We need a retractable safety gate for homes with children up to two years old. It closes the top of a stair, then goes away into its own housing at one side. Parents complain about gates with a bar across the floor, so nothing may stay there when ours is open. Open, it may take up to 200 mm of the width, both sides together. It has to close openings from 700 to 1,050 mm, stand at least 750 mm high and leave no more than 40 mm under it. It fixes to round stair posts of 16 to 45 mm without drilling them. Parents fit it with hand tools, so keep the whole thing under 4 kg.

Closed, it must hold a 120 N push in the middle. Opening it should take two separate actions, so that a toddler doesn't manage it by luck. People forget to lock gates, so this one locks itself again 10 to 25 seconds after you let go, which is time to walk through. There should also be a way to leave it unlocked on purpose, say on laundry day. Drawing it out should take less than 20 N, and it should put itself away.

We plan 60,000 a year, at a middle price. We are a nursery-goods maker: we mould plastics, sew, and assemble by hand. We have no welding or paint shop, and I don't want any mould with more than two slides.

The designer's answer:

## What the push does to the gate

A barrier that packs away is thin, so it carries a push as tension. I design for 133 N, a tenth over the brief. If the barrier gives 70 mm in the middle of an 830 mm span, each half slants over 421 mm and the pull is 66.5 × 421 / 70 ≈ 400 N. That is my load for everything between the two posts. The 70 mm is assumed and must be measured, since a stiffer barrier pulls harder. At a 1,050 mm opening the span is about 910 mm, and the same give makes about 440 N.

## What fills the opening

| Option | At a 1,050 mm opening | Verdict |
|---|---|---|
| Two sliding panels | half the opening stays blocked | out |
| Roller of 8 mm slats | 890 mm of slats on a 30 mm core makes a 100 mm roll; about 213 mm of width lost | out |
| Mesh on a roller | 0.8 mm a layer; a 47 mm roll in a 60 mm housing | chosen |

The mesh is 800 mm high and hangs 27 mm above the floor, so its top is at 827 mm. I cut it long enough for 1,200 mm, where about 1.4 turns stay on the roller.

The housing is an aluminium extrusion with 1.4 mm walls and screw ports in its corners. The same wall in steel adds 219 × 1.4 × 808 mm³ × 5.15 g/cm³ ≈ 1.3 kg, which breaks the 4 kg limit.

The roller is a 30 mm aluminium tube with a 1.2 mm wall. If the whole pull gathers at mid-length, it sees 400 × 810 / 4 / 752 mm³ ≈ 108 MPa, or about 118 MPa at 440 N, against a yield of about 170 MPa for 6063-T6.

## A pull that stays light

A torsion spring inside the tube winds the mesh in. Its rate decides how the pull grows. With 100 coils of 1.4 mm wire, the same preload and a 1,050 mm opening, the hand would pull about 30 N. So the spring fills the tube: 515 coils, 772 mm long, at 10.5 N mm per turn. Thirteen turns of preload give 137 N mm / 23 mm ≈ 6 N at home. At 1,050 mm the pull is 213 / 17.4 ≈ 12 N, and at 1,200 mm about 14 N, before friction.

The spring works between a hub in the tube and a plug on a fixed 5 mm square steel rod.

## Locking the roller, not the bar

A separate catch on the moving bar would put a second release at the far post. Instead, the bar's J-shaped lip sits behind a hook that faces the far post, with 10 mm of overlap. It comes out only if the roller pays out more mesh, so one lock on the roller holds both ends.

The ratchet has 24 teeth. At a 700 mm opening the mesh leaves at a radius of 19.8 mm, so one tooth gives 19.8 × 0.262 ≈ 5.2 mm. I put the whole give at 8.7 mm at most, an estimate to be tested.

The torque there is 400 N × 19.8 mm = 7.9 N m, or about 510 N on a tooth. The pawl takes it as a strut. Its pivot lies outside the line of force, so the load pulls it into the teeth. The other flanks slope, so the mesh can always wind in.

## Press, turn, and fifteen seconds

At rest a lug on the knob stands in a notch and blocks turning. Pressing 3 mm frees it. Turning then drives a cam that lifts the pawl 1.4 mm clear of the teeth. At the end of the turn, near 310°, the lug rises into a shallow pocket and the gate stays unlocked.

For the delay, a clockwork train means a set of small gears. A peg turning in a cup of stiff silicone grease needs two mouldings that are there anyway, plus an O-ring. With 7,000 Pa s grease in a 0.2 mm gap, the drag is 2π × 7000 × 0.0038³ × 0.023 / 0.0002 ≈ 0.28 N m per rad/s. The timer spring has about 0.09 N m to spare on average, so 290° (5.06 rad) takes about 15 s.

## Holding posts of many sizes

A U-bolt fits one post size. I use a base and a yoke with facing V-ribs that pass between each other, drawn together by two M5 bolts. There are two on the housing's post and three on the strip's. The set needs bolts of several lengths: 45 mm suits a 32 mm post, 60 mm a 45 mm post and 30 mm a 16 mm post in its 2 mm rubber wrap.

Two steel brackets hook through the floors of the housing's end pieces, so the housing is caught between them and no screw takes the pull through plastic threads.

## Pieces, materials and processes

| Pieces | Material | Process | What it asks of the shape |
|---|---|---|---|
| Housing, roller tube, locking rod | aluminium 6063-T6 | extruded, sawn; housing slotted; rod drilled; housing and rod anodised | one section, open screw ports |
| Bottom cap, top casing, pawl, clamp bases, yokes | PA6-GF30 | moulded | ribs and cored bosses, draft |
| Lids, rod plugs, handle | PA6 | moulded | snaps; one slide in each plug |
| Locking strip | PA6 | moulded, drilled | windows let the core form the hook without slides |
| Top cover | PP | moulded | flexible snap tabs, two slides |
| Knob, indicator, release wheel, hubs, spring plug | acetal | moulded | runs on PA6 with small play |
| Four springs | spring steel | coiled | axial legs on the torsion springs |
| Centre rod | mild steel S235 | sawn bar, zinc plated | stock section |
| Brackets | mild steel S235 | stamped, folded, blackened | holes clear of the bends |
| Mesh, edge bands | coated polyester fabric | cut, sewn | flat blanks |
| End beads | PVC | cord cut to length | fit the grooves |

At 60,000 a year, dies and moulds for all of these are justified. Colour comes from the plastic, anodising and blackening, so nothing is painted, and nothing is welded. The metalwork and its finishes go to outside shops. Screws, nuts, the O-ring and the rubber sheet for the post wraps are bought in standard sizes.

## Putting it together

1. Sew bands and beads to the mesh. Slide one bead into the tube and the other into the rod, then plug the rod.
2. Join bottom hub, rewind spring, centre rod and spring plug, and push them into the tube.
3. Fit the housing over the roller, then the casing. Push the ratchet hub down through the casing into the tube.
4. Add pawl spring, pawl, lower lid, grease, O-ring, timer spring, release wheel, indicator, knob spring, knob and upper lid. Four long screws hold the stack.
5. Turn the bottom cap 13 times to preload the spring, then screw it on. Snap on the handle.
6. At home, wrap posts under 30 mm in rubber where the clamps go. Clamp the lower bracket, set the gate on it, lower the upper bracket into the casing and clamp it. Snap on the cover, and clamp the strip to the other post.

## Check against the brief

The hold's catch, the grip of the post wrap and the timing of the grease must all be settled before release.

| Target | Verdict |
|---|---|
| Opening 700 to 1,050 mm | met; length for 1,200 mm |
| No floor bar; up to 200 mm lost | met: 108 mm at the housing with the handle, 52 mm at the strip, on 32 mm posts; about 165 mm in all on 45 mm posts |
| At least 750 mm high, gap up to 40 mm | met: 827 mm and 27 mm |
| Posts 16 to 45 mm, no drilling | they fit; grip on thin posts to be tested |
| Fitted with hand tools | met: a screwdriver turns the ten M5 bolts into captive nuts |
| Under 4 kg | estimated at about 3.3 kg; to be weighed |
| 120 N push | tube holds by calculation, at 118 of 170 MPa; bending in the pawl, and in the brackets with the housing's twist, still to be worked out; seams, strip, the pawl's socket and clamps to be tested |
| Two actions to open | press, then turn; that a toddler doesn't manage both by luck, and that the hook's 10 mm outlasts the locked roller's give of up to 8.7 mm, are to be tested |
| Relocks in 10 to 25 s | about 15 s from 290° by calculation, to be tested; missed after a short turn or one to the stop |
| Can stay unlocked | met by the pocket, but a turn to the stop also ends there unmeant |
| Pull under 20 N, winds itself in | 12 N plus friction; to be tested |
| No mould over two slides | met: two for the cover, one for each rod plug |
| Middle price | not costed; to be worked out before release |

Weak spots, and what must change:
- **Thin posts.** Below about 30 mm a post rests on the flats of the Vs, not their flanks. With 750 N per bolt and friction of 0.3, a bare 16 mm post resists 2 × 1500 × 0.3 × 8 mm = 7.2 N m against about 6.5 N m per clamp. That is hardly any margin. So the set needs five strips of 2 mm rubber sheet, 40 by 100 mm, which aren't in the model yet, and on posts under 30 mm one goes under each clamp, trimmed to go once round. Their grip is still to be measured on a 16 mm post.
- **The delay depends on the turn.** A short turn relocks within a few seconds, and grease stiffens in the cold. A turn to the stop doesn't relock at all, so the brief's relocking is missed there. The hold needs a catch of its own in place of the pocket, one more small part, which the model doesn't have. Still to be worked out are where it sits, how it holds the wheel against the timer spring, and how a parent sets it on purpose but never by a plain turn. The grease is a silicone one for the cold's sake, and is still to be timed in a cold hall. Question for the buyer: may a short turn relock early?
- **A quick turn is stiff.** Turning 290° in 3 s takes about 0.7 N m. Parents must try that on the 33 mm knob; if it's too much, the knob must grow, and with it the upper lid's hole and the cover's well.
- **The press is light**, about 5 N at the bottom. Safety against a toddler rests on the sequence, not on strength, and a press with a 40° turn already lifts the pawl. Whether a toddler manages that by luck is open until tried; if so, the knob needs a stiffer spring.

design.py (build123d, millimetres) builds the pieces and their assembly, and ends with product, the parts list, where each made piece names the folder of its shop programs. Its other words: bodies: what moves as one, the first standing still; joins: how the copies of a body hold; joints: a tree, each at 0 in the pose drawn; after: joints that move first; holds_by: the pair that keeps a setting, or hand, or load; stops: copies that meet at the end of a range; followers: pushed along until they touch; springs: their two ends; order: each copy with the way it comes from, and how far; show: about six seconds of the product at work; stands: false if it is held, hung or bolted down; mounted: what a wall, door or bench holds; slings: cloth or cord fast to two bodies; in_place: wound, tied or threaded where it sits; carries: the load of its use; yearly: how many are made in a year; spec: the ratings, loads, sizes and flows of such a product; turn: leaves its place by turning. Part 1 of 2:

FILE: design.py
"""Retractable mesh safety gate with a timed lock, clamped between two stair posts."""
from math import cos, radians, sin, tan

from build123d import *


DRAFT, FINE = 1, 0.75  # degrees, on free faces and on fits
PLAY = 0.2
WALL, FLOOR, INSIDE_R = 2.2, 2.5, 0.6
M4, M5, M4_HOLE, M5_HOLE, M4_SINK, M4_FLATS, M5_FLATS = 4, 5, 4.5, 5.5, 9, 7, 8  # ISO 273 holes, ISO 10642 heads, ISO 4032 and 10511 nuts

# Housing and its ends
SIDE, CROWN, CORNER, BEAD_D, BEAD_AT = 60, 1, 10, 8, 25.3
SLOT, LIP_W, LIP_L, LIP_X, NOSE_H = 3, 2.4, 6, 33, 9
CAP_H, FOOT_H, FOOT_GAP, HOUSING_H, CASING_H = 26, 1.5, 42, 808, 23
SKIN, BORE_CORNER, LOCATOR_H = 1.4, 6, 3
PORT_AT, PORT_D, PORT_WEB, SCREW_HOLE, LEG_D = 23.5, 2.3, 2, 3.3, 5.8  # for 2.9 tapping screws
COVER_H, COVER_SLOPE, COVER_ARCH, COVER_EDGE, MARK_W, MARK_H = 38, 19, 70, 8, 12, 11
COVER_T, WELL_D, WELL_Z = 2, 39, 15
TAB_W, TAB_T, CATCH_Z, BARB = 10, 1.6, 18, 0.8
HEAD_Z = CAP_H + HOUSING_H
SEAM_Z = HEAD_Z + CASING_H
ROOM = SIDE - 2 * WALL
LID_W, COVER_W = ROOM - 0.8, SIDE - 0.6
CATCH_Y, BARB_Z = ROOM / 2 - 0.4, CATCH_Z - CASING_H - 0.1

# Mesh and roller; the turns that are still wound on allow an opening of 1200
MESH_Z, MESH_H, BAND_H = 27, 800, 30
MESH_T, BAND_T, LAYER, HALF_TURNS, STEP = 0.4, 0.3, 0.8, 7, 0.5
TUBE_D, TUBE_WALL, TUBE_H = 30, 1.2, 801
HEM, HEM_R, HEM_SLIT, TAIL_X, TAIL_R = 3, 0.5, 2, 1.5, 1  # the mesh's end beads and their grooves
KEY_R, KEY_W, RIB_W, RIBS_AT = 9.2, 6.4, 1.6, (30, 150)  # the groove's back and two ribs, inside the tube
HUB_Z, HUB_D, HUB_H, SPIGOT_D, SEAT_D, SEAT_H = 24, 33, 18, 10, 11, 9
CENTRE_Z, SQUARE, SOCKET, ANCHOR_D, ANCHOR_T = 28, 5, 8, 17.8, 6
REWIND = dict(wire=1.4, r=6.75, turns=515, pitch=1.5, elbow=2.5, leg=6, hand=1)
REWIND_WOUND = (13 + 6.5) * 360  # turns of preload, and turns of mesh that are out
MID_Z = MESH_Z + MESH_H / 2
TUBE_Z, PLUG_D = MID_Z - TUBE_H / 2, TUBE_D - 2 * TUBE_WALL - PLAY
WRAP_R, BAND_IN = TUBE_D / 2 + BAND_T + MESH_T / 2 + 0.05, (MESH_T + BAND_T) / 2 + 0.02
MESH_Y, TAIL_Y = WRAP_R + LAYER * (HALF_TURNS - 1) / 2, -KEY_R - TUBE_WALL - 0.3
REWIND_Z = HUB_Z + HUB_H + REWIND["elbow"]
ANCHOR_Z = REWIND_Z + REWIND["turns"] * REWIND["pitch"] + REWIND["elbow"]
CENTRE_H = ANCHOR_Z - CENTRE_Z

# Lock and timer, with heights from the housing's top
KNOB_D, KNOB_DECK, KNOB_TOP, WING_W = 33, 48, 60, 7.5
TEETH, TIP_R, ROOT_R, RATCHET_Z, RATCHET_H, JOURNAL_D = 24, 16.5, 14.5, 2.6, 8, 28
PIVOT, KNUCKLE_D, NECK, PAWL_SWING, ARM_AT, ARM_D = (19.5, -15), 7, 4.4, 12.4, 18.8, 3
PAWL_SEAT, PAWL_TAIL = (19.5, 2, 5.5), 6.5  # where its spring presses, and where it ends
LOWER_Z, CUP_TOP, CUP_D, PEG_D, CORD, SQUEEZE = 11.5, 39.5, 15, 8, 2, 0.15
GREASE = 0.2  # this gap, full of damping grease of 7000 Pa s, draws the return out to some 15 s
CAM_Z, CAM_H, CAM_R, LIFT, RAMP, HOLD, STOP_AT = 14.5, 3, 16.5, 4, 40, 310, -25
WHEEL_D, WHEEL_TOP, FIN_AT, FIN_T, STEM_D, RED_D, RED_FOOT = 28, 42.5, 9.5, 3, 3.5, 7, 1.5
KNOB_T, PRESS, FLANGE_D, LUG_W, LUG_R, LUG_AT, NOTCH_W = 2, 3, 37, 4, 21, 90, 5.6
TIMER = dict(wire=1.2, r=10.5, turns=15, pitch=1.4, elbow=2.4, leg=2.5, hand=-1)
TIMER_Z, TIMER_AT, TIMER_WOUND = 16.5, 90, 300
KNOB_SPRING = dict(wire=0.7, outer=10, active_coils=6, free_length=21.5, fitted_length=KNOB_TOP - KNOB_T - WHEEL_TOP - RED_FOOT)
PAWL_SPRING = dict(wire=0.4, outer=5.6, active_coils=4, free_length=10.5, fitted_length=8.2)
DECK_Z, SKIRT_Z, TOOTH = LOWER_Z + FLOOR, CASING_H - FLOOR, 360 / TEETH

# Locking rod, handle and strip
ROD_X, ROD_W, ROD_H, ROD_FRONT, ROD_CREASE, ROD_CAP = 866, 29, 804, 9, 11, 3
ROD_NOSE, ROD_BACK, ROD_HOOK, ROD_TIP = 4.8, 1.9, 9, 15
PLUG_H, PLUG_PLAY, CLIP_X, CLIP_Z, CLIP_W, CLIP_T, CLIP_HOLE = 6, 0.15, 11, 13, 3.2, 1.5, 5
HANDLE_Z, HANDLE_H, HANDLE_X, HANDLE_W, HANDLE_OUT = 732, 132, 15, 19, 21
PEG_X, PEG_PITCH, PEG_HOLE, PRONG_T = 18, 43, 6, 2.8
STRIP_X, STRIP_H, STRIP_W, MITRE = 922, 850, 44, 21
FOOT_W, FOOT_T, RAMP_W, RAMP_TOP, RAMPS = 24, 3.5, 17.5, 7, ((15, 341), (402, 440))
HOOK_H, HOOK_GAP, HOOK_T, HOOK_LAP = 7, 2.2, 3, 10
HOOKS, HOOK_L, HOOK_PITCH = 12, 50, 66  # the hook's lip is in lengths, with a window behind each
CLAMP_PITCH, STRIP_SCREW, STRIP_HOLE = 370, 18, 4.2
BAND_END = ROD_X + SKIN
MESH_END = BAND_END + HEM
CLIP_Y, CLIP_LEDGE = ROD_BACK - SKIN - PLUG_PLAY, CLIP_Z - 1.6
PRONG_Z, NOSE_X = PEG_X - HANDLE_X - PRONG_T / 2, HOOK_T - STRIP_W
ROD_HOLES = [HANDLE_Z - MID_Z + k * PEG_PITCH for k in (-1, 0, 1)]
HOOK_Y = [(k - (HOOKS - 1) / 2) * HOOK_PITCH for k in range(HOOKS)]
STRIP_HOLES = sorted([0, *(s * CLAMP_PITCH + d for s in (-1, 1) for d in (-STRIP_SCREW, STRIP_SCREW))])

# Clamps, for posts of 14 to 50 with bolts of a length to suit; with 750 N in each bolt they don't turn on the drawn post under three times the rated push
POST_D, POST_WALL, POST_H, POST_AT = 32, 2, 1060, 24
PLATE, BASE_W, BASE_END, BASE_TIP, RIM, WING, EAR_L, EAR_H = 3, 79, 33, 56, 7, 40, 28, 6
YOKE_W, YOKE_H, YOKE_FROM, YOKE_TO, YOKE_ROUND, YOKE_EDGE = 85, 34, 4, 57, 16, 4
BOLT_Y, BOLT_SEAT, BOLT_WELL = 31.5, 50, 11
VEE_RIBS, VEE_PLAY, JAW_Z, BOLT_FLOOR, NUT_SEAT, BOSS_D, BOSS_TOP = (-12, -7, 7, 12), 0.5, 28, 46.5, 16.5, 13, 20
BRACKET_T, BRACKET_W, BRACKET_H, BRACKET_GAP, BRACKET_R = 2.5, 36, 34, 6.5, 2
BRACKET_Y, BRACKET_BORE, BRACKET_CORNER, BRACKET_PLAY = 10, 6, 3, 0.3  # the wide bore leaves a land under the countersink
BRACKET_Z, BRACKET_HOLE = 16, 15  # from the open end of cap or casing to its floor, and on to its holes
BRACKET_LIP, BACK_X = CAP_H - BRACKET_Z, -(SIDE + BRACKET_PLAY) / 2 - BRACKET_T
BOLTS, BRACKET_SCREWS = [(0, -BOLT_Y), (0, BOLT_Y)], [(BASE_END - BRACKET_Z - BRACKET_HOLE, y) for y in (-BRACKET_Y, BRACKET_Y)]


def slope(degrees):
    return tan(radians(degrees))


def polar(r, degrees):
    return r * cos(radians(degrees)), r * sin(radians(degrees))


def corners(at):
    return [(at, at), (-at, at), (-at, -at), (at, -at)]


def level(z, way=1):
    return Plane((0, 0, z), (1, 0, 0), (0, 0, way))


CUT, UP = Mode.SUBTRACT, (Align.CENTER, Align.CENTER, Align.MIN)
PORTS, CATCHES = corners(PORT_AT), [(0, -CATCH_Y), (0, CATCH_Y)]
LIPS = [(LIP_X - LIP_L / 2, MESH_Y + way * (SLOT + LIP_W) / 2) for way in (-1, 1)]


def peg(d, z0, z1, at=((0, 0),), draft=FINE, mode=Mode.ADD, tip=0):
    """Round bosses or holes, d across at z0 and narrowing toward z1, where tip rounds the edge."""
    high = abs(z1 - z0)
    with BuildPart() as pin:
        if draft:
            Cone(d / 2, d / 2 - high * slope(draft), high, align=UP)
        else:
            Cylinder(d / 2, high, align=UP)
        if tip:
            fillet(pin.edges().sort_by(Axis.Z)[-1], tip)
    with Locations(*[Pos(x, y) * level(z0, z1 - z0).location for x, y in at]):
        add(pin.part, mode=mode)


def rib(w, l, z0, z1, at=((0, 0),), draft=FINE, mode=Mode.ADD):
    """Ribs or pockets, w by l at z0 and narrowing toward z1."""
    with BuildSketch(level(z0, z1 - z0)) as plan:
        with Locations(*[(x, y if z1 > z0 else -y) for x, y in at]):
            Rectangle(w, l)
    extrude(plan.sketch, abs(z1 - z0), taper=draft, mode=mode)


def bowed(side, corner):
    """The housing's outline: a square with crowned sides."""
    with BuildSketch() as outline:
        with BuildLine():
            ends = corners(side / 2 - CROWN)
            for k in range(4):
                ThreePointArc(ends[k - 1], polar(side / 2, 90 * k), ends[k])
        make_face()
        fillet(outline.vertices(), corner)
    return outline.sketch


def housing_section():
    """As extruded: closed between the lips, where the slot is cut afterwards."""
    with BuildSketch() as section:
        add(bowed(SIDE, CORNER))
        with Locations(*corners(BEAD_AT)):
            Circle(BEAD_D / 2)
        add(bowed(SIDE - 2 * SKIN, BORE_CORNER), mode=CUT)
        with PolarLocations(PORT_AT * 2**0.5, 4, 45):  # open screw ports, each on a web
            Circle(PORT_D / 2 + SKIN)
            Rectangle(4.5, PORT_WEB, align=(Align.MIN, Align.CENTER))
            Circle(PORT_D / 2, mode=CUT)
            Polygon((0, 0), polar(4, 148), polar(4, 212), align=None, mode=CUT)
        fillet([v for v in section.vertices() if abs(abs(abs(v.X) - abs(v.Y)) - PORT_WEB / 2**0.5) < 0.001], 0.4)
        with Locations(*LIPS):
            SlotOverall(LIP_L, LIP_W)
    return section.sketch


def make_housing():
    with BuildPart() as housing:
        extrude(housing_section(), HOUSING_H)
        rib(LIP_L, SLOT, 0, HOUSING_H, [(LIP_X - LIP_L / 2, MESH_Y)], 0, CUT)
    return housing.part


def end_cup(height):
    """What cap and casing share: z = 0 lies on the housing's end, and the cup opens away from it."""
    with BuildPart() as room:
        with BuildSketch(level(height, -1)):
            add(bowed(ROOM + 0.3, 3.5))
        extrude(amount=height - FLOOR, taper=FINE)
        fillet(room.faces().sort_by(Axis.Z)[0].edges(), INSIDE_R / 2)
    with BuildPart() as cup:
        extrude(bowed(SIDE, CORNER), height, taper=FINE)
        peg(BEAD_D, 0, height, corners(BEAD_AT))
        for x, y in LIPS:  # a nose runs out each lip of the slot
            for z, back, width in ((0, 0, LIP_W), (NOSE_H, 3.6, LIP_W / 2)):
                with BuildSketch(level(z)):
                    with Locations((x - back, y)):
                        SlotOverall(LIP_L, width)
            loft()
        add(room.part, mode=CUT)
        with BuildSketch(level(0, -1)):  # four locators inside the housing
            add(bowed(SIDE - 2 * SKIN - PLAY, BORE_CORNER))
            add(bowed(SIDE - 2 * SKIN - 2 * WALL, BORE_CORNER), mode=CUT)
            with Locations(*corners(SIDE / 2)):
                Rectangle(26, 36, mode=CUT)
        extrude(amount=LOCATOR_H)
        peg(SCREW_HOLE, 0, FLOOR, PORTS, 0, CUT)
        # the bracket comes down a notch onto two pads, and its lip takes the mesh's pull in a slot of the floor
        seat, slot = height - BRACKET_Z - BRACKET_T, BRACKET_W + 2 * BRACKET_PLAY
        rib(8, slot + 0.6, height, seat - BRACKET_R, [(-SIDE / 2, 0)], mode=CUT)
        rib(BRACKET_GAP - 2 * BRACKET_R, 4, FLOOR, seat, [(BACK_X + BRACKET_T + BRACKET_GAP / 2, y) for y in (4 - slot / 2, slot / 2 - 4)])
        rib(BRACKET_T + 2 * BRACKET_PLAY, slot, 0, FLOOR, [(BRACKET_GAP + (BRACKET_T - SIDE) / 2, 0)], 0, CUT)
    return cup.part


def make_bottom_cap():
    """Built with its feet up, and turned over at the end."""
    well, seat = CAP_H - HUB_Z, CAP_H - CENTRE_Z
    with BuildPart() as cap:
        add(end_cup(CAP_H))
        rib(2 * SIDE, FOOT_GAP, CAP_H, CAP_H - FOOT_H, draft=0, mode=CUT)
        rib(FOOT_GAP, 2 * SIDE, CAP_H, CAP_H - FOOT_H, draft=0, mode=CUT)
        # a well and a spigot for the hub, and a socket for the centre rod
        peg(HUB_D + 2 + 2 * FLOOR, FLOOR, well + FLOOR, draft=0)
        peg(HUB_D + 2, 0, well, draft=0, mode=CUT)
        peg(SPIGOT_D, well, seat - SOCKET)
        peg(SPIGOT_D - 2 * WALL, well + FLOOR, seat + FLOOR, mode=CUT, tip=INSIDE_R)
        rib(SQUARE + 2 * PLAY, SQUARE + 2 * PLAY, seat - SOCKET, seat, mode=CUT)
        mirror(about=Plane.XY, mode=Mode.REPLACE)
    return cap.part


def ledge_cores():
    # two channels up through the casing's floor leave ledges for the cover's barbs
    with BuildPart() as cores:
        rib(TAB_W + 2, 2.8, -LOCATOR_H, CATCH_Z, CATCHES)
    return cores.part


def make_top_casing():
    bore, (x, y), cheek = JOURNAL_D + 2 * PLAY, PIVOT, PAWL_SPRING["outer"] / 2 + 1
    with BuildPart() as casing:
        add(end_cup(CASING_H))
        peg(bore + 2 * WALL, 0, -LOCATOR_H, draft=0)  # the ratchet hub's bearing
        peg(bore, FLOOR, 0, draft=0, mode=CUT)
        peg(bore + 0.3, -LOCATOR_H, 0, draft=3, mode=CUT)
        # an open socket for the pawl's knuckle, with a buttress to each wall, and a seat for its spring
        peg(KNUCKLE_D + 2 * PLAY + 2 * WALL, FLOOR, LOWER_Z, [PIVOT])
        rib(WALL, 10, FLOOR, LOWER_Z, [(x - 2, y - 8)])
        rib(5, WALL, FLOOR, LOWER_Z, [(x + 6, y - 1)])
        peg(KNUCKLE_D + 3 * PLAY, LOWER_Z, FLOOR, [PIVOT], mode=CUT)
        with BuildSketch(level(FLOOR)):
            with Locations(PIVOT):
                Polygon((0, 0), polar(7, 42), polar(9, 92), polar(7, 142), align=None)
        extrude(amount=LOWER_Z - FLOOR, taper=-FINE, mode=CUT)
        rib(2, 1.4, FLOOR, LOWER_Z, [(ROOM / 2, PAWL_SEAT[1] + way * cheek) for way in (-1, 1)])
        add(ledge_cores(), mode=CUT)
    return casing.part


def cover_form(inset):
    """The cover's sloped and arched body, that much inside its skin."""
    with BuildPart() as form:
        extrude(bowed(COVER_W - 2 * inset, CORNER - inset), 2 * COVER_H, taper=DRAFT)
        with Locations(Pos(0, 0, COVER_H) * Rot(0, COVER_SLOPE, 0) * Pos(0, 0, -COVER_ARCH)):
            Cylinder(COVER_ARCH - inset, 3 * SIDE, rotation=(0, 90, 0), mode=Mode.INTERSECT)
        fillet(form.faces().sort_by(Axis.Z)[-1].edges(), COVER_EDGE - inset)
    return form.part


def make_top_cover():
    sky = 2 * COVER_H
    with BuildPart() as hollow:
        add(cover_form(COVER_T))
        peg(7.2, 0, 8, PORTS, tip=INSIDE_R)  # room for the lid's corners and screw heads
        peg(WELL_D + 2 * COVER_T, sky, WELL_Z - COVER_T, draft=DRAFT, mode=CUT)
        rib(TAB_W + 2, 2 * TAB_T + 1.8, sky, 0, CATCHES, mode=CUT)  # pads that carry the tabs
    with BuildPart() as cover:
        add(cover_form(0))
        for x, y in corners(BEAD_AT - 0.2):  # the corner beads run out under the shoulder
            top = COVER_H - 22 - x * slope(COVER_SLOPE)
            with BuildSketch(Plane.XZ.offset(-y)):
                with BuildLine():
                    side = Polyline((x, top + BEAD_D), (x, 0), (x + BEAD_D / 2, 0), (x + BEAD_D / 2 - top * slope(2), top))
                    RadiusArc(side @ 1, side @ 0, -12)
                make_face()
            revolve(axis=Axis((x, y, 0), (0, 0, 1)))
        add(hollow.part, mode=CUT)
        peg(WELL_D, sky, WELL_Z, draft=DRAFT, mode=CUT, tip=INSIDE_R)
        peg(KNOB_D + 1, WELL_Z, WELL_Z - COVER_T, draft=0, mode=CUT)
        for way in (-1, 1):
            rib(TAB_W, TAB_T, 0, BARB_Z - 2.5, [(0, way * (CATCH_Y + PLAY - TAB_T / 2))])  # snap tab and barb
            with BuildSketch(Plane.YZ):
                barb = [(0, 0), (2 * PLAY + BARB, 0), (2 * PLAY + BARB, -0.5), (0, -2.4)]
                Polygon(*[(way * (CATCH_Y + y), BARB_Z + z) for y, z in barb][::-way], align=None)
            extrude(amount=TAB_W / 2 - 0.5, both=True)
            with BuildSketch(Plane.XZ.offset(way * (SIDE / 2 - 1))):  # squeeze mark
                SlotOverall(2 * MARK_H, MARK_W, rotation=90)
            extrude(amount=way * COVER_T, mode=CUT)
    return cover.part


def lid(z, foot):
    # a plate at z on four hollow legs that stand on foot; it is cut back at the bracket
    with BuildPart() as plate:
        with BuildSketch(level(z)):
            add(bowed(LID_W, 3.8))
            with Locations((-SIDE / 2, 0)):
                Rectangle(2 * (BRACKET_GAP + BRACKET_T) + 1, BRACKET_W + 2, mode=CUT)
        extrude(amount=FLOOR)
        peg(LEG_D, z, foot, PORTS)
        peg(SCREW_HOLE + PLAY, z + FLOOR, foot, PORTS, mode=CUT)
    return plate.part


def leg_at(spring, end, turn=0):
    """Where a torsion spring's lower (-1) or upper (1) leg stands."""
    at = Vector(spring["r"], end * spring["hand"] * spring["elbow"]).rotate(Axis.Z, turn)
    return at.X, at.Y


def make_lower_lid():
    # it carries the damper's cup and the wheel's stop, and is slotted for the pawl's arm
    with BuildPart() as lower:
        add(lid(LOWER_Z, FLOOR))
        peg(CUP_D, DECK_Z, CUP_TOP)
        peg(PEG_D + 2 * GREASE, CUP_TOP, DECK_Z, mode=CUT, tip=INSIDE_R)
        peg(PEG_D + 2 * CORD * (1 - SQUEEZE), CUP_TOP, CUP_TOP - 1.3 * CORD, draft=0, mode=CUT)  # for an 8 x 2 O-ring
        peg(TIMER["wire"] + 0.3, DECK_Z, LOWER_Z, [leg_at(TIMER, -1, TIMER_AT)], 0, CUT)
        rib(LIFT + ARM_D + 1, ARM_D + 2, DECK_Z, LOWER_Z, [(CAM_R + (LIFT + ARM_D + 1) / 2, 0)], 0, CUT)
        with BuildSketch(level(DECK_Z)):
            with PolarLocations(CAM_R + LIFT + 0.5, 1, STOP_AT):
                Rectangle(3.5, 5, align=(Align.MIN, Align.MIN))
        extrude(amount=CAM_H)
    return lower.part


def make_upper_lid():
    # the knob's lug rises into its notch when locked, and into a pocket beside the stop rib to stay unlocked
    top, ends = CASING_H + FLOOR, (-LUG_AT, HOLD - 2 - LUG_AT)
    with BuildPart() as upper:
        add(lid(CASING_H, DECK_Z))
        rib(3 * TAB_W, 5, top, CASING_H, CATCHES, 0, CUT)  # room to squeeze the cover
        peg(KNOB_D + 2 * PLAY, top, CASING_H, draft=0, mode=CUT)
        with BuildSketch(level(CASING_H, -1)):
            Circle(LUG_R + 0.5)
            Circle(FLANGE_D / 2 + 0.5, mode=CUT)
            Polygon((0, 0), *[polar(SIDE, angle) for angle in ends[::-1]], align=None, mode=Mode.INTERSECT)
            for angle in ends:
                Rectangle(SIDE, NOTCH_W, rotation=angle, mode=CUT)
        extrude(amount=PRESS + 1.5, taper=FINE)
        for angle, deep in zip(ends, (FLOOR, FLOOR / 2)):
            with BuildSketch(level(CASING_H, -1)):
                Rectangle(LUG_R + 0.6, NOTCH_W, angle, align=(Align.MIN, Align.CENTER))
            extrude(amount=-deep, mode=CUT)
    return upper.part


def make_release_wheel():
    # cam, stop finger, spring barrel, damper peg, and two fins that key it to the knob
    web, high = WHEEL_TOP - FLOOR, CAM_R + LIFT
    with BuildPart() as wheel:
        with BuildSketch(level(CAM_Z)):
            with BuildLine():
                rise = Spline(*[polar(CAM_R + LIFT * k / 4, 6 + (RAMP - 6) * k / 4) for k in range(5)])
                rim = ThreePointArc(rise @ 1, (-high, 0), polar(high, -20))
                drop = Line(rim @ 1, polar(CAM_R, -8))
                ThreePointArc(drop @ 1, (CAM_R, 0), rise @ 0)
            make_face()
            Rectangle(high + 3, 4, STOP_AT, align=(Align.MIN, Align.MAX))
        extrude(amount=CAM_H)
        peg(WHEEL_D, CAM_Z + CAM_H, WHEEL_TOP, tip=INSIDE_R)
        peg(WHEEL_D - 2 * KNOB_T, CAM_Z, web, mode=CUT, tip=INSIDE_R)
        peg(PEG_D, web, DECK_Z, tip=INSIDE_R)
        peg(PEG_D / 2, DECK_Z, web, mode=CUT, tip=INSIDE_R)
        peg(TIMER["wire"] + 0.3, WHEEL_TOP, web, [leg_at(TIMER, 1, TIMER_AT)], 0, CUT)
        rib(5, FIN_T, WHEEL_TOP, KNOB_DECK + 4, [(-FIN_AT, 0), (FIN_AT, 0)])
        peg(STEM_D - 0.3, WHEEL_TOP, WHEEL_TOP + 4, tip=INSIDE_R)
    return wheel.part

def make_indicator():
    # flush with the raised knob, and proud of it while the gate is unlocked; the knob's spring stands on its foot
    high = KNOB_TOP - WHEEL_TOP
    with BuildPart() as post:
        peg(KNOB_SPRING["outer"], 0, RED_FOOT, draft=0)
        peg(RED_D, RED_FOOT, high, tip=1)
        peg(STEM_D, 0, high - KNOB_T, mode=CUT, tip=INSIDE_R)
    return post.part

def make_knob():
    boss, under = KNOB_SPRING["outer"] + 1, KNOB_DECK - KNOB_T
    with BuildPart() as knob:
        peg(KNOB_D, CASING_H, KNOB_DECK, tip=1)
        with BuildSketch(level(KNOB_DECK)):
            SlotOverall(KNOB_D - 3, WING_W)
        extrude(amount=KNOB_TOP - KNOB_DECK - 0.5, taper=FINE)
        fillet(knob.faces().sort_by(Axis.Z)[-1].edges(), 2)
        peg(boss + 2 * KNOB_T, KNOB_DECK, KNOB_TOP, tip=0.4)
        peg(FLANGE_D, SKIRT_Z, CASING_H, draft=0)  # flange and lug
        with BuildSketch(level(SKIRT_Z)):
            with PolarLocations(LUG_R - 3, 1, LUG_AT):
                Rectangle(6, LUG_W)
        extrude(amount=2 * FLOOR, taper=FINE)
        peg(WHEEL_D + 0.5, SKIRT_Z, under, mode=CUT, tip=INSIDE_R)
        rib(2 * FIN_AT + 6, FIN_T + 0.3, under, KNOB_TOP - 3, mode=CUT)
        peg(boss, under, KNOB_TOP - KNOB_T, mode=CUT)
        peg(RED_D + 2 * PLAY, KNOB_TOP, KNOB_TOP - KNOB_T, draft=0, mode=CUT)
    return knob.part


def pawl_pocket():
    (x, y, z), d = PAWL_SEAT, PAWL_SPRING["outer"] + 2 * PLAY
    with BuildPart() as pocket:
        rib(4, d + PLAY, RATCHET_Z, z + d / 2, [(x + 2, y)])
    return pocket.part


def make_pawl():
    # a strut on a knuckle, which the load pulls into the teeth; an arm rises to the cam, and its tail seats the spring
    (x, y), top, clear, back = PIVOT, RATCHET_Z + RATCHET_H, TIP_R + 0.6, PAWL_SEAT[0] + 2
    nose = Vector(ROOT_R, 0) + (Vector(polar(TIP_R, 2 - TOOTH)) - Vector(ROOT_R, 0)) / 8
    with BuildPart() as pawl:
        with BuildSketch(level(RATCHET_Z)):
            Polygon((nose.X, nose.Y), polar(TIP_R, 2 - TOOTH), (x - NECK / 2, y), (x + NECK / 2, y), (back - 0.5, -4), (back - 0.3, 0), (back - 1.1, PAWL_TAIL),
                    (clear, PAWL_TAIL), (clear, nose.Y), align=None)
            with Locations(PIVOT):
                Circle(KNUCKLE_D / 2)
        extrude(amount=RATCHET_H)
        peg(ARM_D, top, CAM_Z + CAM_H - 0.7, [(ARM_AT, 0)])
        peg(KNUCKLE_D - 2 * KNOB_T, top, RATCHET_Z, [PIVOT], mode=CUT)
        add(pawl_pocket(), mode=CUT)
    return pawl.part


def keyways(z0, z1):
    """The gaps in a hub's plug that take the back of the tube's groove and its two ribs."""
    for angle, wide in ((-90, KEY_W), *[(angle, RIB_W) for angle in RIBS_AT]):
        with BuildPart() as gap:
            rib(8, wide + 2 * (PLAY + HUB_H * slope(FINE)), z0, z1, [(KEY_R + 3.5, 0)])
        add(gap.part, rotation=(0, 0, angle), mode=CUT)


def make_ratchet_hub():
    # its steep flanks stop the pay-out, which is clockwise from above
    end = TUBE_Z + TUBE_H - HEAD_Z
    with BuildPart() as hub:
        with BuildSketch(level(RATCHET_Z)):
            Polygon(*[polar(r, k * TOOTH + a) for k in range(TEETH) for r, a in ((ROOT_R, 0), (TIP_R, 0), (TIP_R, 2))], align=None)
        extrude(amount=RATCHET_H)
        peg(JOURNAL_D, RATCHET_Z, end)
        peg(PLUG_D, end, end - HUB_H, tip=INSIDE_R)
        peg(JOURNAL_D - 2 * WALL, RATCHET_Z + RATCHET_H, end + FLOOR, mode=CUT, tip=INSIDE_R)
        peg(PLUG_D - 2 * FLOOR, end - HUB_H, end, mode=CUT, tip=INSIDE_R)
        keyways(end - HUB_H, end)
    return hub.part


def make_bottom_hub():
    # it runs on the cap's spigot and takes the rewind spring's lower leg
    leg, shoulder = [leg_at(REWIND, -1)], CENTRE_Z + SOCKET + 2 - HUB_Z
    with BuildPart() as hub:
        peg(HUB_D, 0, FLOOR, draft=0)
        peg(PLUG_D, FLOOR, HUB_H, tip=INSIDE_R)
        peg(PLUG_D - 2 * KNOB_T, HUB_H, FLOOR, mode=CUT, tip=INSIDE_R)
        keyways(HUB_H, FLOOR)
        peg(SPIGOT_D + 2 * KNOB_T, FLOOR, HUB_H)
        peg(2 * WALL, FLOOR, HUB_H, leg)
        peg(SEAT_D, HUB_H, HUB_H + SEAT_H)
        peg(SPIGOT_D + 2 * PLAY, 0, shoulder, mode=CUT)
        peg(SQUARE + 3, shoulder, HUB_H + SEAT_H, mode=CUT)
        peg(REWIND["wire"] + 0.3, HUB_H, HUB_H - REWIND["leg"] - 1, leg, 0, CUT)
    return hub.part


def make_spring_plug():
    # it keys the rewind spring's upper leg to the centre rod; the tube's ribs centre it, and the ratchet hub shuts it in
    with BuildPart() as plug:
        peg(ANCHOR_D, 0, ANCHOR_T)
        peg(SEAT_D - 1, ANCHOR_T, FLOOR, mode=CUT, tip=INSIDE_R)
        peg(SEAT_D, 0, -SOCKET, tip=INSIDE_R)
        rib(SQUARE + 2 * PLAY, SQUARE + 2 * PLAY, -SOCKET, 0, mode=CUT)
        peg(REWIND["wire"] + 0.3, 0, ANCHOR_T, [leg_at(REWIND, 1)], 0, CUT)
    return plug.part


def make_centre_rod():
    with BuildPart() as rod:
        Box(SQUARE, SQUARE, CENTRE_H, align=UP)
    return rod.part


def tube(outer, wall, length):
    with BuildPart() as part:
        with BuildSketch():
            Circle(outer / 2)
            Circle(outer / 2 - wall, mode=CUT)
        extrude(amount=length)
    return part.part


def torsion_spring(wire, r, turns, pitch, elbow, leg, hand):
    ring = wire + 0.04
    with BuildPart() as spring:
        with Locations((0, 0, -ring / 2)):
            add(tube(2 * r + ring, ring, turns * pitch + ring))
        for end, z in ((-1, 0), (1, turns * pitch)):
            y = end * hand * elbow
            with BuildLine() as path:
                FilletPolyline((r, -y / 10, z), (r, y, z), (r, y, z + end * (elbow + leg)), radius=elbow)
            with BuildSketch(Plane(path.line @ 0, z_dir=path.line % 0)):
                Circle(wire / 2)
            sweep(path=path.line)
    return spring.part


def make_rewind_spring():
    return torsion_spring(**REWIND)


def make_timer_spring():
    return torsion_spring(**TIMER)


def make_knob_spring():
    return tube(KNOB_SPRING["outer"], KNOB_SPRING["wire"], KNOB_SPRING["fitted_length"])


def make_pawl_spring():
    return tube(PAWL_SPRING["outer"], PAWL_SPRING["wire"], PAWL_SPRING["fitted_length"])


def tube_section():
    # a groove takes the mesh's bead; the groove's back and two ribs key the hubs
    with BuildSketch() as section:
        Circle(TUBE_D / 2)
        Circle(TUBE_D / 2 - TUBE_WALL, mode=CUT)
        with Locations((0, -KEY_R)):
            RectangleRounded(KEY_W, 5, 0.8, align=(Align.CENTER, Align.MAX))
        with Locations(*[Rot(0, 0, angle) * Pos(KEY_R, 0) for angle in RIBS_AT]):
            RectangleRounded(TUBE_D / 2 - KEY_R - 0.4, RIB_W, 0.5, align=(Align.MIN, Align.CENTER))
        with Locations((0, -KEY_R - TUBE_WALL)):
            Rectangle(KEY_W - 2 * TUBE_WALL, HEM + 0.3, align=(Align.CENTER, Align.MAX), mode=CUT)
        with Locations((KEY_W / 2 - TUBE_WALL, -TUBE_D / 2)):
            Rectangle(HEM_SLIT, HEM + 1, align=(Align.MAX, Align.CENTER), mode=CUT)
    return section.sketch


def make_roller_tube():
    with BuildPart() as roller:
        extrude(tube_section(), TUBE_H)
    return roller.part


def wraps(inset):
    """The radii of the half turns that are still on the roller, from the inside out."""
    return [WRAP_R - inset + k * LAYER / 2 for k in range(HALF_TURNS)]


def wound(inset, thick, end, tail):
    """Plan of a cloth that lies in half turns round the roller and then runs out to x = end; its tail enters the groove."""
    with BuildSketch() as plan:
        with BuildLine():
            sides = []
            for off in (-thick / 2, thick / 2):
                y = inset - off - WRAP_R
                at = start = (TAIL_X + off, TAIL_Y) if tail else (STEP / 2, y)
                if tail:
                    stub = Line(start, (TAIL_X + off, TAIL_R - WRAP_R))
                    at = RadiusArc(stub @ 1, (TAIL_X - TAIL_R, y), TAIL_R + off) @ 1
                for k, r in enumerate(wraps(inset - off)):
                    way = (-1) ** k
                    step = Line(at, (-way * STEP / 2, y))
                    at = ThreePointArc(step @ 1, (-way * (STEP / 2 + r), y + way * r), (-way * STEP / 2, y + 2 * way * r)) @ 1
                    y += 2 * way * r
                sides.append((start, Line(at, (end, y)) @ 1))
            for a, b in zip(*sides):
                Line(a, b)
        make_face()
    return plan.sketch


def make_mesh():
    with BuildPart() as mesh:
        extrude(wound(0, MESH_T, MESH_END, True), MESH_H, dir=(0, 0, 1))
    return mesh.part


def make_edge_band():
    with BuildPart() as band:
        extrude(wound(BAND_IN, BAND_T, BAND_END, False), BAND_H, dir=(0, 0, 1))
    return band.part


def make_end_bead():
    with BuildPart() as bead:
        with BuildSketch():
            RectangleRounded(HEM, HEM, HEM_R)
        extrude(amount=MESH_H)
    return bead.part


def rod_outline():
    """An arrowhead with a J at its back; x = 0 faces the housing, y = 0 is the mesh."""
    lip, heel = ROD_HOOK - SKIN, ROD_NOSE - 0.3
    with BuildSketch() as outline:
        Polygon((0, -ROD_NOSE), (ROD_CREASE, -ROD_FRONT), (ROD_W, -ROD_FRONT), (ROD_W, ROD_HOOK), (ROD_TIP, ROD_HOOK), (ROD_TIP, lip),
                (ROD_W - SKIN, lip), (ROD_W - SKIN, ROD_BACK), (SKIN, ROD_BACK), (SKIN, heel), (0, heel), align=None)
        fillet(outline.vertices().group_by(Axis.X)[-1], 1.8)
        fillet(outline.vertices().group_by(Axis.X)[0], INSIDE_R)
    return outline.sketch


def rod_hollow(grow=0):
    x, front, back = 2 * SKIN + HEM + 2 * PLAY, SKIN - ROD_FRONT, ROD_BACK - SKIN
    with BuildSketch() as hollow:
        Polygon((x, front + 1.9), (ROD_CREASE + 0.3, front), (ROD_W - SKIN, front), (ROD_W - SKIN, back), (x, back), align=None)
        if grow:
            offset(amount=grow, kind=Kind.INTERSECTION)
    return hollow.sketch


def rod_section():
    with BuildSketch() as section:
        add(rod_outline())
        add(rod_hollow(), mode=CUT)
        with Locations((SKIN, ROD_BACK - SKIN)):  # groove for the mesh's bead
            Rectangle(HEM + 2 * PLAY, HEM + 1, align=(Align.MIN, Align.MAX), mode=CUT)
            Rectangle(2 * SKIN + 1, HEM_SLIT, align=(Align.CENTER, Align.MAX), mode=CUT)
    return section.sketch


def make_locking_rod():
    with BuildPart() as rod:
        extrude(rod_section(), ROD_H / 2, both=True)
        with Locations(*[(PEG_X, -ROD_FRONT, z) for z in ROD_HOLES]):
            Cylinder(PEG_HOLE / 2, 2 * (ROD_FRONT + ROD_BACK + 1), rotation=(90, 0, 0), mode=CUT)
        with Locations(*[(CLIP_X, ROD_BACK, way * (ROD_H / 2 - CLIP_Z)) for way in (-1, 1)]):  # for the plugs' barbs
            Cylinder(CLIP_HOLE / 2, 4 * SKIN, rotation=(90, 0, 0), mode=CUT)
    return rod.part


def make_top_plug():
    with BuildPart() as plug:
        extrude(rod_outline(), ROD_CAP)
        with BuildSketch(Plane.XZ):  # the cap falls away toward the hook
            with BuildLine():
                arc = TangentArc((ROD_CREASE, ROD_CAP), (ROD_W, 0.8), tangent=(1, 0))
                Polyline(arc @ 1, (ROD_W, 2 * ROD_CAP), (ROD_CREASE, 2 * ROD_CAP), arc @ 0)
            make_face()
        extrude(amount=ROD_W, both=True, mode=CUT)
        # a hollow spigot, a tab that snaps into the rod's back, and a stub that keeps the mesh's bead in
        extrude(rod_hollow(-PLUG_PLAY), PLUG_H, dir=(0, 0, -1), taper=FINE)
        with BuildSketch(level(-PLUG_H)):
            add(rod_hollow(-1.6))
        extrude(amount=PLUG_H, taper=DRAFT, mode=CUT)
        rib(CLIP_W + 3, 2 * CLIP_T + 1, -PLUG_H, 0, [(CLIP_X, CLIP_Y - 0.5)], mode=CUT)
        rib(CLIP_W + 0.5, CLIP_T, 0, -CLIP_Z - 2, [(CLIP_X, CLIP_Y - CLIP_T / 2)])
        with BuildSketch(Plane.YZ.offset(CLIP_X)):
            with Locations((CLIP_Y, -CLIP_LEDGE)):
                Polygon((-0.5, 0), (-0.5, -3.4), (-0.2, -3.4), (BARB + 0.1, -0.8), (BARB + 0.1, 0), align=None)
        extrude(amount=CLIP_W / 2, both=True)
        rib(HEM - 2 * PLAY, HEM - 2 * PLAY, 0, (MESH_H - ROD_H) / 2 + 0.1, [(SKIN + HEM / 2, -(MESH_T + HEM) / 2)], 0)
    return plug.part


def make_bottom_plug():
    return mirror(make_top_plug(), Plane.XY)


def finger_scoop():
    """What is taken off the handle's rim, so that its front stands back as a lip for the fingers."""
    half = HANDLE_H / 2 + 1
    with BuildPart() as scoop:
        with BuildSketch(Plane.XZ):
            with BuildLine():
                edge = FilletPolyline((-half, 13), (16 - half, 7), (half - 16, 7), (half, 13), radius=30)
                Polyline(edge @ 1, (half, -1), (-half, -1), edge @ 0)
            make_face()
        extrude(amount=-HANDLE_OUT - 1)
        with BuildSketch(Plane.YZ):
            Polygon((FLOOR - 0.5, -1), (HANDLE_OUT + 1, -1), (HANDLE_OUT + 1, 14), align=None)
        extrude(amount=HANDLE_H, both=True, mode=Mode.INTERSECT)
    return scoop.part


def handle_section(z, inset):
    lean = max(z - PEG_X + HANDLE_X, 0)
    with BuildSketch(level(z)) as section:
        with Locations((0, HANDLE_OUT / 2)):
            RectangleRounded(HANDLE_H - 2 * (inset + lean * slope(22)), HANDLE_OUT - 2 * (inset + lean * slope(DRAFT)), 4 - inset)
    return section.sketch


def make_handle():
    """A finger cup; z runs with the mesh from the cup's rim, x is its length, y = 0 lies on the rod."""
    reach = ROD_FRONT + ROD_BACK + 0.3
    prong = [(1, 1), (2.6, 1), (2.6, -reach), (2.6 + BARB, -reach), (2.6 + BARB, -reach - 0.4), (2.2, -reach - 2.2), (1.2, -reach - 2.2)]
    with BuildPart() as handle:
        loft([handle_section(z, 0) for z in (0, PEG_X - HANDLE_X, HANDLE_W)], ruled=True)
        fillet(handle.faces().sort_by(Axis.Z)[-1].edges(), 3)
        loft([handle_section(z, FLOOR) for z in (0, HANDLE_W - FLOOR)], mode=CUT)
        add(finger_scoop(), mode=CUT)
        with BuildSketch(level(PRONG_Z)):  # three split pegs snap through the rod
            with GridLocations(PEG_PITCH, 0, len(ROD_HOLES), 1):
                for way in (-1, 1):
                    Polygon(*[(way * x, y) for x, y in prong][::-way], align=None)
        extrude(amount=PRONG_T)
    return handle.part


def ramps(wall):
    """The lengths of the strip's sloped foot, or with a wall the pockets behind them."""
    rows = [(0, -RAMP_W, 0), (FOOT_W - 1.2 - wall, -RAMP_TOP - 0.4 * wall, 5)]
    with BuildPart() as lengths:
        for y0, y1 in RAMPS:
            for way in (-1, 1):
                for z, toe, back in rows:
                    x0, x1 = toe + 1.1 * wall, -max(wall, 1) - z * slope(DRAFT)
                    with BuildSketch(level(z)):
                        with Locations(((x0 + x1) / 2, way * (y0 + y1) / 2)):
                            RectangleRounded(x1 - x0, y1 - y0 - 2 * (back + wall), (x1 - x0) * 0.35)
                loft()
    return lengths.part


def hook_windows():
    """The room behind each length of the hook's lip, with the lead-in at its mouth."""
    under, mouth = FLOOR + HOOK_GAP, HOOK_LAP + 1
    with BuildPart() as windows:
        with BuildSketch(*[Plane.XZ.offset(y) for y in HOOK_Y]):
            with Locations((NOSE_X, 0)):
                Polygon((-0.2, 0), (mouth, 0), (mouth - 0.1, under + 1), (HOOK_LAP, under + 1), (HOOK_LAP - 2.5, under), (-0.1, under), align=None)
        extrude(amount=HOOK_L / 2 + 1, both=True)
    return windows.part


def strip_blank():
    """As moulded: x = 0 is the face that is screwed on, y its length, z = 0 its back."""
    lean, short = FOOT_W * slope(FINE), STRIP_H / 2 - (STRIP_W + 1) * slope(MITRE)
    with BuildPart() as strip:
        with BuildSketch(Plane.XZ) as section:
            Polygon((0, 0), (-lean, FOOT_W), (lean - FOOT_T, FOOT_W), (-FOOT_T - 0.1, FLOOR), (NOSE_X, FLOOR), (NOSE_X - 0.05, HOOK_H),
                    (0.2 - STRIP_W, HOOK_H), (-STRIP_W, 0), align=None)
            fillet(section.vertices().group_by(Axis.Y)[-1], 1)
            fillet(section.vertices().sort_by(Axis.X)[1], FLOOR)
        extrude(amount=STRIP_H / 2, both=True)
        add(ramps(0))
        add(ramps(FLOOR), mode=CUT)
        with BuildSketch():  # mitred ends
            Polygon((1, -STRIP_H / 2), (1, STRIP_H / 2), (-STRIP_W - 1, short), (-STRIP_W - 1, -short), align=None)
        extrude(amount=FOOT_W + 1, taper=DRAFT, mode=Mode.INTERSECT)
        rib(HOOK_LAP + 1, HOOK_L, FLOOR + HOOK_GAP, HOOK_H, [(NOSE_X + HOOK_LAP / 2 - 0.5, y) for y in HOOK_Y], 0)
        add(hook_windows(), mode=CUT)
    return strip.part


def make_locking_strip():
    with BuildPart() as strip:
        add(strip_blank())
        with Locations(*[Plane((-FOOT_T, y, FOOT_W / 2), z_dir=(-1, 0, 0)) for y in STRIP_HOLES]):
            CounterSinkHole(STRIP_HOLE / 2, M4_SINK / 2, FOOT_T + 1, 90)
    return strip.part


def vee(way, mode):
    """The square V with a flat bottom that beds the post, on the base's side (-1) or the yoke's (1)."""
    apex, flat = POST_D / 2**0.5, POST_D / 2 + VEE_PLAY
    with BuildSketch(Plane.YZ) as notch:
        Polygon(*[(y, POST_AT + way * z) for y, z in ((apex, 0), (apex - flat, flat), (flat - apex, flat), (-apex, 0))][::way], align=None)
    extrude(notch.sketch, YOKE_H / 2 + 1, both=True, mode=mode)


def nut_pockets(flats, z0, z1, at, draft, turn=0):
    with BuildSketch(level(z0)) as pockets:
        with Locations(*at):
            RegularPolygon(flats / 2, 6, major_radius=False, rotation=turn)
    extrude(pockets.sketch, z1 - z0, taper=draft, mode=CUT)


def clamp_base(plan, both_wings, screws):
    """A tray with V-ribs, two nut bosses and forked wings that guide the yoke; z = 0 is its mounting face."""
    fork = YOKE_H / 2 + 0.3
    with BuildPart() as base:
        with BuildSketch() as outline:
            Polygon(*plan, align=None)
            fillet(outline.vertices(), YOKE_EDGE)
        extrude(amount=RIM, taper=DRAFT)
        with BuildSketch(level(RIM, -1)):
            add(outline.sketch)
            offset(amount=-FLOOR)
        extrude(amount=RIM - PLATE, taper=DRAFT, mode=CUT)
        for y in (WALL - BASE_W / 2, BASE_W / 2 - WALL):
            for z, thick, reach in ((PLATE, 2.9, BASE_END - 1), (WING, 2, fork + 1.5)):
                low = -reach if both_wings else 3 - fork + z * slope(2)
                with BuildSketch(level(z)):
                    with Locations(((reach + low) / 2, y)):
                        Rectangle(reach - low, thick)
            loft()
        rib(2 * fork + 1, BASE_W, WING, RIM, mode=CUT)
        rib(FLOOR, 2 * BOLT_Y + FLOOR, PLATE, BOSS_TOP, [(x, 0) for x in VEE_RIBS])  # ribs, bosses and nut seats
        rib(2 * VEE_RIBS[-1], FLOOR, PLATE, BOSS_TOP, BOLTS)
        vee(-1, CUT)
        peg(BOSS_D, PLATE, BOSS_TOP, BOLTS)
        nut_pockets(M5_FLATS + 0.5, 0, NUT_SEAT, BOLTS, FINE)
        peg(M5_HOLE, NUT_SEAT, BOSS_TOP, BOLTS, mode=CUT)
        peg(12, PLATE, FLOOR + 3, screws, 0)
        nut_pockets(M4_FLATS + 0.3, FLOOR, FLOOR + 3, screws, 0, 30)
        peg(M4_HOLE, 0, FLOOR, screws, 0, CUT)
    return base.part


def make_housing_clamp():
    half = BASE_W / 2
    return clamp_base([(BASE_END, half), (-YOKE_H / 2, half), (-YOKE_H / 2, -half), (BASE_END, -half)], False, BRACKET_SCREWS)


def make_strip_clamp():
    half, tip, holes = BASE_W / 2, FOOT_W / 2, [(k * STRIP_SCREW, 0) for k in (-1, 0, 1)]
    end = [(BASE_END, -half), (BASE_TIP, -tip), (BASE_TIP, tip), (BASE_END, half)]
    with BuildPart() as base:
        add(clamp_base(end + [(-x, -y) for x, y in end], True, holes))
        with BuildSketch(Plane.XZ):  # the rim runs down toward the tips
            for way in (-1, 1):
                Polygon(*[(way * (BASE_END + 1), RIM), (way * BASE_TIP, PLATE + 0.8), (way * BASE_TIP, RIM)][::way], align=None)
        extrude(amount=BASE_W, both=True, mode=CUT)
        rib(EAR_L, FLOOR, 0, -EAR_H, [(0, way * (tip + PLAY + FLOOR / 2)) for way in (-1, 1)], DRAFT)  # ears astride the strip's foot
    return base.part


def yoke_form(inset):
    """The yoke's body with its rounded back, that much inside its skin."""
    shoulder, r = YOKE_TO - YOKE_ROUND, YOKE_ROUND - inset
    with BuildPart() as form:
        with BuildSketch(level(YOKE_FROM)):
            RectangleRounded(YOKE_H - 2 * inset, YOKE_W - 2 * inset, YOKE_EDGE - inset)
        extrude(amount=shoulder - YOKE_FROM, taper=FINE)
        less = inset + (shoulder - YOKE_FROM) * slope(FINE)
        for angle in range(0, 76, 15):
            run, rise = polar(r, angle)
            back = r - run + rise * slope(2)
            with BuildSketch(level(shoulder + rise / sin(radians(75)))):
                RectangleRounded(YOKE_H - 2 * less - 1.6 * back, YOKE_W - 2 * less - 3.2 * back, YOKE_EDGE - less + angle / 50)
        loft()
    return form.part

def yoke_throat():
    """The room between the yoke's legs, with the V that beds the post and the rounding of the legs' tips."""
    with BuildPart() as throat:
        with BuildSketch(Plane.XZ):
            with Locations((0, YOKE_FROM)):
                Rectangle(YOKE_H + 4, 2 * YOKE_EDGE - 1)
                RectangleRounded(YOKE_H + PLAY, YOKE_H, YOKE_EDGE, align=(Align.CENTER, Align.MIN), mode=CUT)
        extrude(amount=YOKE_W / 2 + 2, both=True)
        rib(YOKE_H + 4, YOKE_W - 2 * WALL, YOKE_FROM, JAW_Z)
        vee(1, Mode.ADD)
    return throat.part

def make_clamp_yoke():
    with BuildPart() as hollow:
        add(yoke_form(FLOOR))
        rib(FLOOR, 2 * BOLT_Y - BOSS_D, YOKE_TO, JAW_Z, mode=CUT)  # ribs and bolt bosses
        rib(YOKE_H, FLOOR, YOKE_TO, YOKE_TO - YOKE_ROUND, BOLTS, mode=CUT)
        peg(BOLT_WELL + 6.5, YOKE_TO, BOLT_FLOOR, BOLTS, mode=CUT)
    with BuildPart() as yoke:
        add(yoke_form(0))
        add(hollow.part, mode=CUT)
        add(yoke_throat(), mode=CUT)
        peg(BOLT_WELL, YOKE_TO, BOLT_SEAT, BOLTS, mode=CUT)
        peg(M5_HOLE + PLAY, YOKE_TO - YOKE_ROUND, BOLT_SEAT, BOLTS, mode=CUT)
    return yoke.part


def make_bracket():
    # a steel hook: x = 0 is its mounting face, z = 0 the outside of its floor
    t, far = BRACKET_T, BRACKET_GAP + 2 * BRACKET_T
    with BuildPart() as bracket:
        with BuildSketch(Plane.XZ) as section:
            Polygon((0, 0), (far, 0), (far, BRACKET_LIP), (far - t, BRACKET_LIP), (far - t, t), (t, t), (t, BRACKET_H), (0, BRACKET_H), align=None)
            fillet(section.vertices().group_by(Axis.Y)[1], BRACKET_R)
            fillet(section.vertices().group_by(Axis.Y)[0], BRACKET_R + t)
        extrude(amount=BRACKET_W / 2, both=True)
        fillet(bracket.edges().filter_by(Axis.X).filter_by_position(Axis.Z, BRACKET_LIP - 1, BRACKET_H + 1), BRACKET_CORNER)
        with Locations(*[Plane((t, y, BRACKET_HOLE), z_dir=(1, 0, 0)) for _, y in BRACKET_SCREWS]):
            CounterSinkHole(BRACKET_BORE / 2, M4_SINK / 2, t + 1, 90)
    return bracket.part


def screw(d, length, head, high, sunk=False):
    with BuildPart() as part:
        peg(d, 0, -length, draft=0)
        peg(head, 0, -high if sunk else high, draft=45 if sunk else 0)
    return part.part


def nut(d, flats, high, collar=0):
    with BuildPart() as part:
        with BuildSketch():
            RegularPolygon(flats / 2, 6, major_radius=False)
        extrude(amount=high)
        peg(flats - 0.5, 0, high + collar, draft=0)
        peg(d, 0, high + collar, draft=0, mode=CUT)
    return part.part


if __name__ == "__main__":
    head, rod = Pos(0, 0, HEAD_Z), Pos(ROD_X, MESH_Y, MID_Z)
    left = [Plane((BACK_X, 0, z), (0, 0, way), (-1, 0, 0)).location for z, way in ((BASE_END, -1), (SEAM_Z - BASE_END, 1))]
    right = [Plane((STRIP_X, MESH_Y, MID_Z + k * CLAMP_PITCH), (0, 0, -1), (1, 0, 0)).location for k in (-1, 0, 1)]
    strip = Plane((STRIP_X, MESH_Y + FOOT_W / 2, MID_Z), (1, 0, 0), (0, -1, 0)).location
    fixings = [(clamp * Pos(x, y), BRACKET_T) for clamp in left for x, y in BRACKET_SCREWS] + [(right[1] * Pos(-z, 0), FOOT_T) for z in STRIP_HOLES]
    bolts = [clamp * Pos(x, y) for clamp in left + right for x, y in BOLTS]
    post, band, bead, bracket, yoke = tube(POST_D, POST_WALL, POST_H), make_edge_band(), make_end_bead(), make_bracket(), make_clamp_yoke()
    housing_clamp, strip_clamp = make_housing_clamp(), make_strip_clamp()
    lid_screw, cap_screw, fixing_screw = screw(2.9, 38, 5.5, 2.4), screw(2.9, 16, 5.5, 2.4), screw(M4, 10, M4_SINK, 2.5, True)
    fixing_nut, bolt, bolt_nut = nut(M4, M4_FLATS, 3.2), screw(M5, 45, 9.5, 3.7), nut(M5, M5_FLATS, 4.7, 1.5)
    assembly = Compound(children=[
        Pos(0, 0, CAP_H) * make_housing(),  # Housing-1
        Pos(0, 0, CAP_H) * make_bottom_cap(),  # Bottom cap-1
        head * make_top_casing(),  # Top casing-1
        Pos(0, 0, SEAM_Z) * make_top_cover(),  # Top cover-1
        head * make_lower_lid(),  # Lower lid-1
        head * make_upper_lid(),  # Upper lid-1
        head * make_release_wheel(),  # Release wheel-1
        head * Pos(0, 0, WHEEL_TOP) * make_indicator(),  # Indicator-1
        head * make_knob(),  # Knob-1
        head * make_pawl(),  # Pawl-1
        head * make_ratchet_hub(),  # Ratchet hub-1
        head * Pos(0, 0, WHEEL_TOP + RED_FOOT) * make_knob_spring(),  # Knob spring-1
        head * Pos(PAWL_SEAT) * Rot(0, 90, 0) * make_pawl_spring(),  # Pawl spring-1
        head * Pos(0, 0, TIMER_Z) * Rot(0, 0, TIMER_AT) * make_timer_spring(),  # Timer spring-1
        head * Pos(0, 0, CUP_TOP - 0.7 * CORD) * Torus((PEG_D + CORD) / 2, CORD / 2),  # O-ring-1
        Pos(0, 0, TUBE_Z) * make_roller_tube(),  # Roller tube-1
        Pos(0, 0, HUB_Z) * make_bottom_hub(),  # Bottom hub-1
        Pos(0, 0, CENTRE_Z) * make_centre_rod(),  # Centre rod-1
        Pos(0, 0, ANCHOR_Z) * make_spring_plug(),  # Spring plug-1
        Pos(0, 0, REWIND_Z) * make_rewind_spring(),  # Rewind spring-1
        Pos(0, 0, MESH_Z) * make_mesh(),  # Mesh-1
        *[Pos(0, 0, z) * band for z in (MESH_Z, MESH_Z + MESH_H - BAND_H)],  # Edge band
        Pos(TAIL_X - (MESH_T + HEM) / 2, TAIL_Y - HEM / 2, MESH_Z) * bead,  # End bead-1
        Pos(MESH_END - HEM / 2, MESH_Y - (MESH_T + HEM) / 2, MESH_Z) * bead,  # End bead-2
        rod * make_locking_rod(),  # Locking rod-1
        rod * Pos(0, 0, ROD_H / 2) * make_top_plug(),  # Top plug-1
        rod * Pos(0, 0, -ROD_H / 2) * make_bottom_plug(),  # Bottom plug-1
        Plane((ROD_X + HANDLE_X, MESH_Y - ROD_FRONT, HANDLE_Z), (0, 0, 1), (1, 0, 0)).location * make_handle(),  # Handle-1
        strip * make_locking_strip(),  # Locking strip-1
        Pos(BACK_X, 0, BRACKET_Z) * bracket,  # Bracket-1
        Pos(BACK_X, 0, SEAM_Z - BRACKET_Z) * Rot(180, 0, 0) * bracket,  # Bracket-2
        *[clamp * housing_clamp for clamp in left],  # Housing clamp
        *[clamp * strip_clamp for clamp in right],  # Strip clamp
        *[clamp * yoke for clamp in left + right],  # Clamp yoke
        Pos(BACK_X - POST_AT, 0, 0) * post,  # Post-1
        Pos(STRIP_X + POST_AT, MESH_Y, 0) * post,  # Post-2
        *[head * Pos(x, y, CASING_H + FLOOR) * lid_screw for x, y in PORTS],  # Lid screw
        *[Pos(x, y, CAP_H - FLOOR) * Rot(180, 0, 0) * cap_screw for x, y in PORTS],  # Cap screw
        *[at * Pos(0, 0, -grip) * Rot(180, 0, 0) * fixing_screw for at, grip in fixings],  # Fixing screw
        *[at * Pos(0, 0, FLOOR) * Rot(0, 0, 30) * fixing_nut for at, _ in fixings],  # Fixing nut
        *[at * Pos(0, 0, BOLT_SEAT) * bolt for at in bolts],  # Clamp bolt
        *[at * Pos(0, 0, NUT_SEAT) * Rot(180, 0, 0) * bolt_nut for at in bolts],  # Clamp nut
    ])


def made(name, material, finish, **more):
    return name, {"folder": name.lower().replace(" ", "_"), "material": material, "finish": finish, **more}


def copies(name, *numbers):
    return [f"{name}-{n}" for n in numbers]


def put(names, way=(0, 0, 1), travel=40):
    return {"put": [names] if isinstance(names, str) else names, "from": way, "travel": travel}


def clamped(k, way):
    """Yoke k goes on from behind its post, and its bolts after it."""
    return [put(f"Clamp yoke-{k}", way, 60), put(copies("Clamp bolt", 2 * k - 1, 2 * k), way, 60)]


def leg_tips(spring, z, turn=0):
    reach, height = spring["elbow"] + spring["leg"], spring["turns"] * spring["pitch"]
    return [(*leg_at(spring, -1, turn), z - reach), (*leg_at(spring, 1, turn), z + height + reach)]


DARK, ALLOY, POM, FILLED = "#3f3b37 plastic", "aluminium 6063-T6", "acetal (POM)", "PA6-GF30"
DOWN, LEFT, RIGHT = (0, 0, -1), (-1, 0, 0), (1, 0, 0)
HOME, UNHOOK, REACH, SWING = LIP_X - ROD_X, HOOK_LAP + 0.5, 13.9, 0.35  # the rod: at the housing, free of the hook, at the ramp, swung clear
PUSH, TENSION = 133, 400  # newtons on the locked gate, and what they raise in the mesh
REWIND_TIPS, TIMER_TIPS = leg_tips(REWIND, REWIND_Z), leg_tips(TIMER, HEAD_Z + TIMER_Z, TIMER_AT)
SPRING_AT = (*PAWL_SEAT[:2], HEAD_Z + PAWL_SEAT[2])

product = {
    "name": "Retractable mesh safety gate",
    "yearly": 60000,
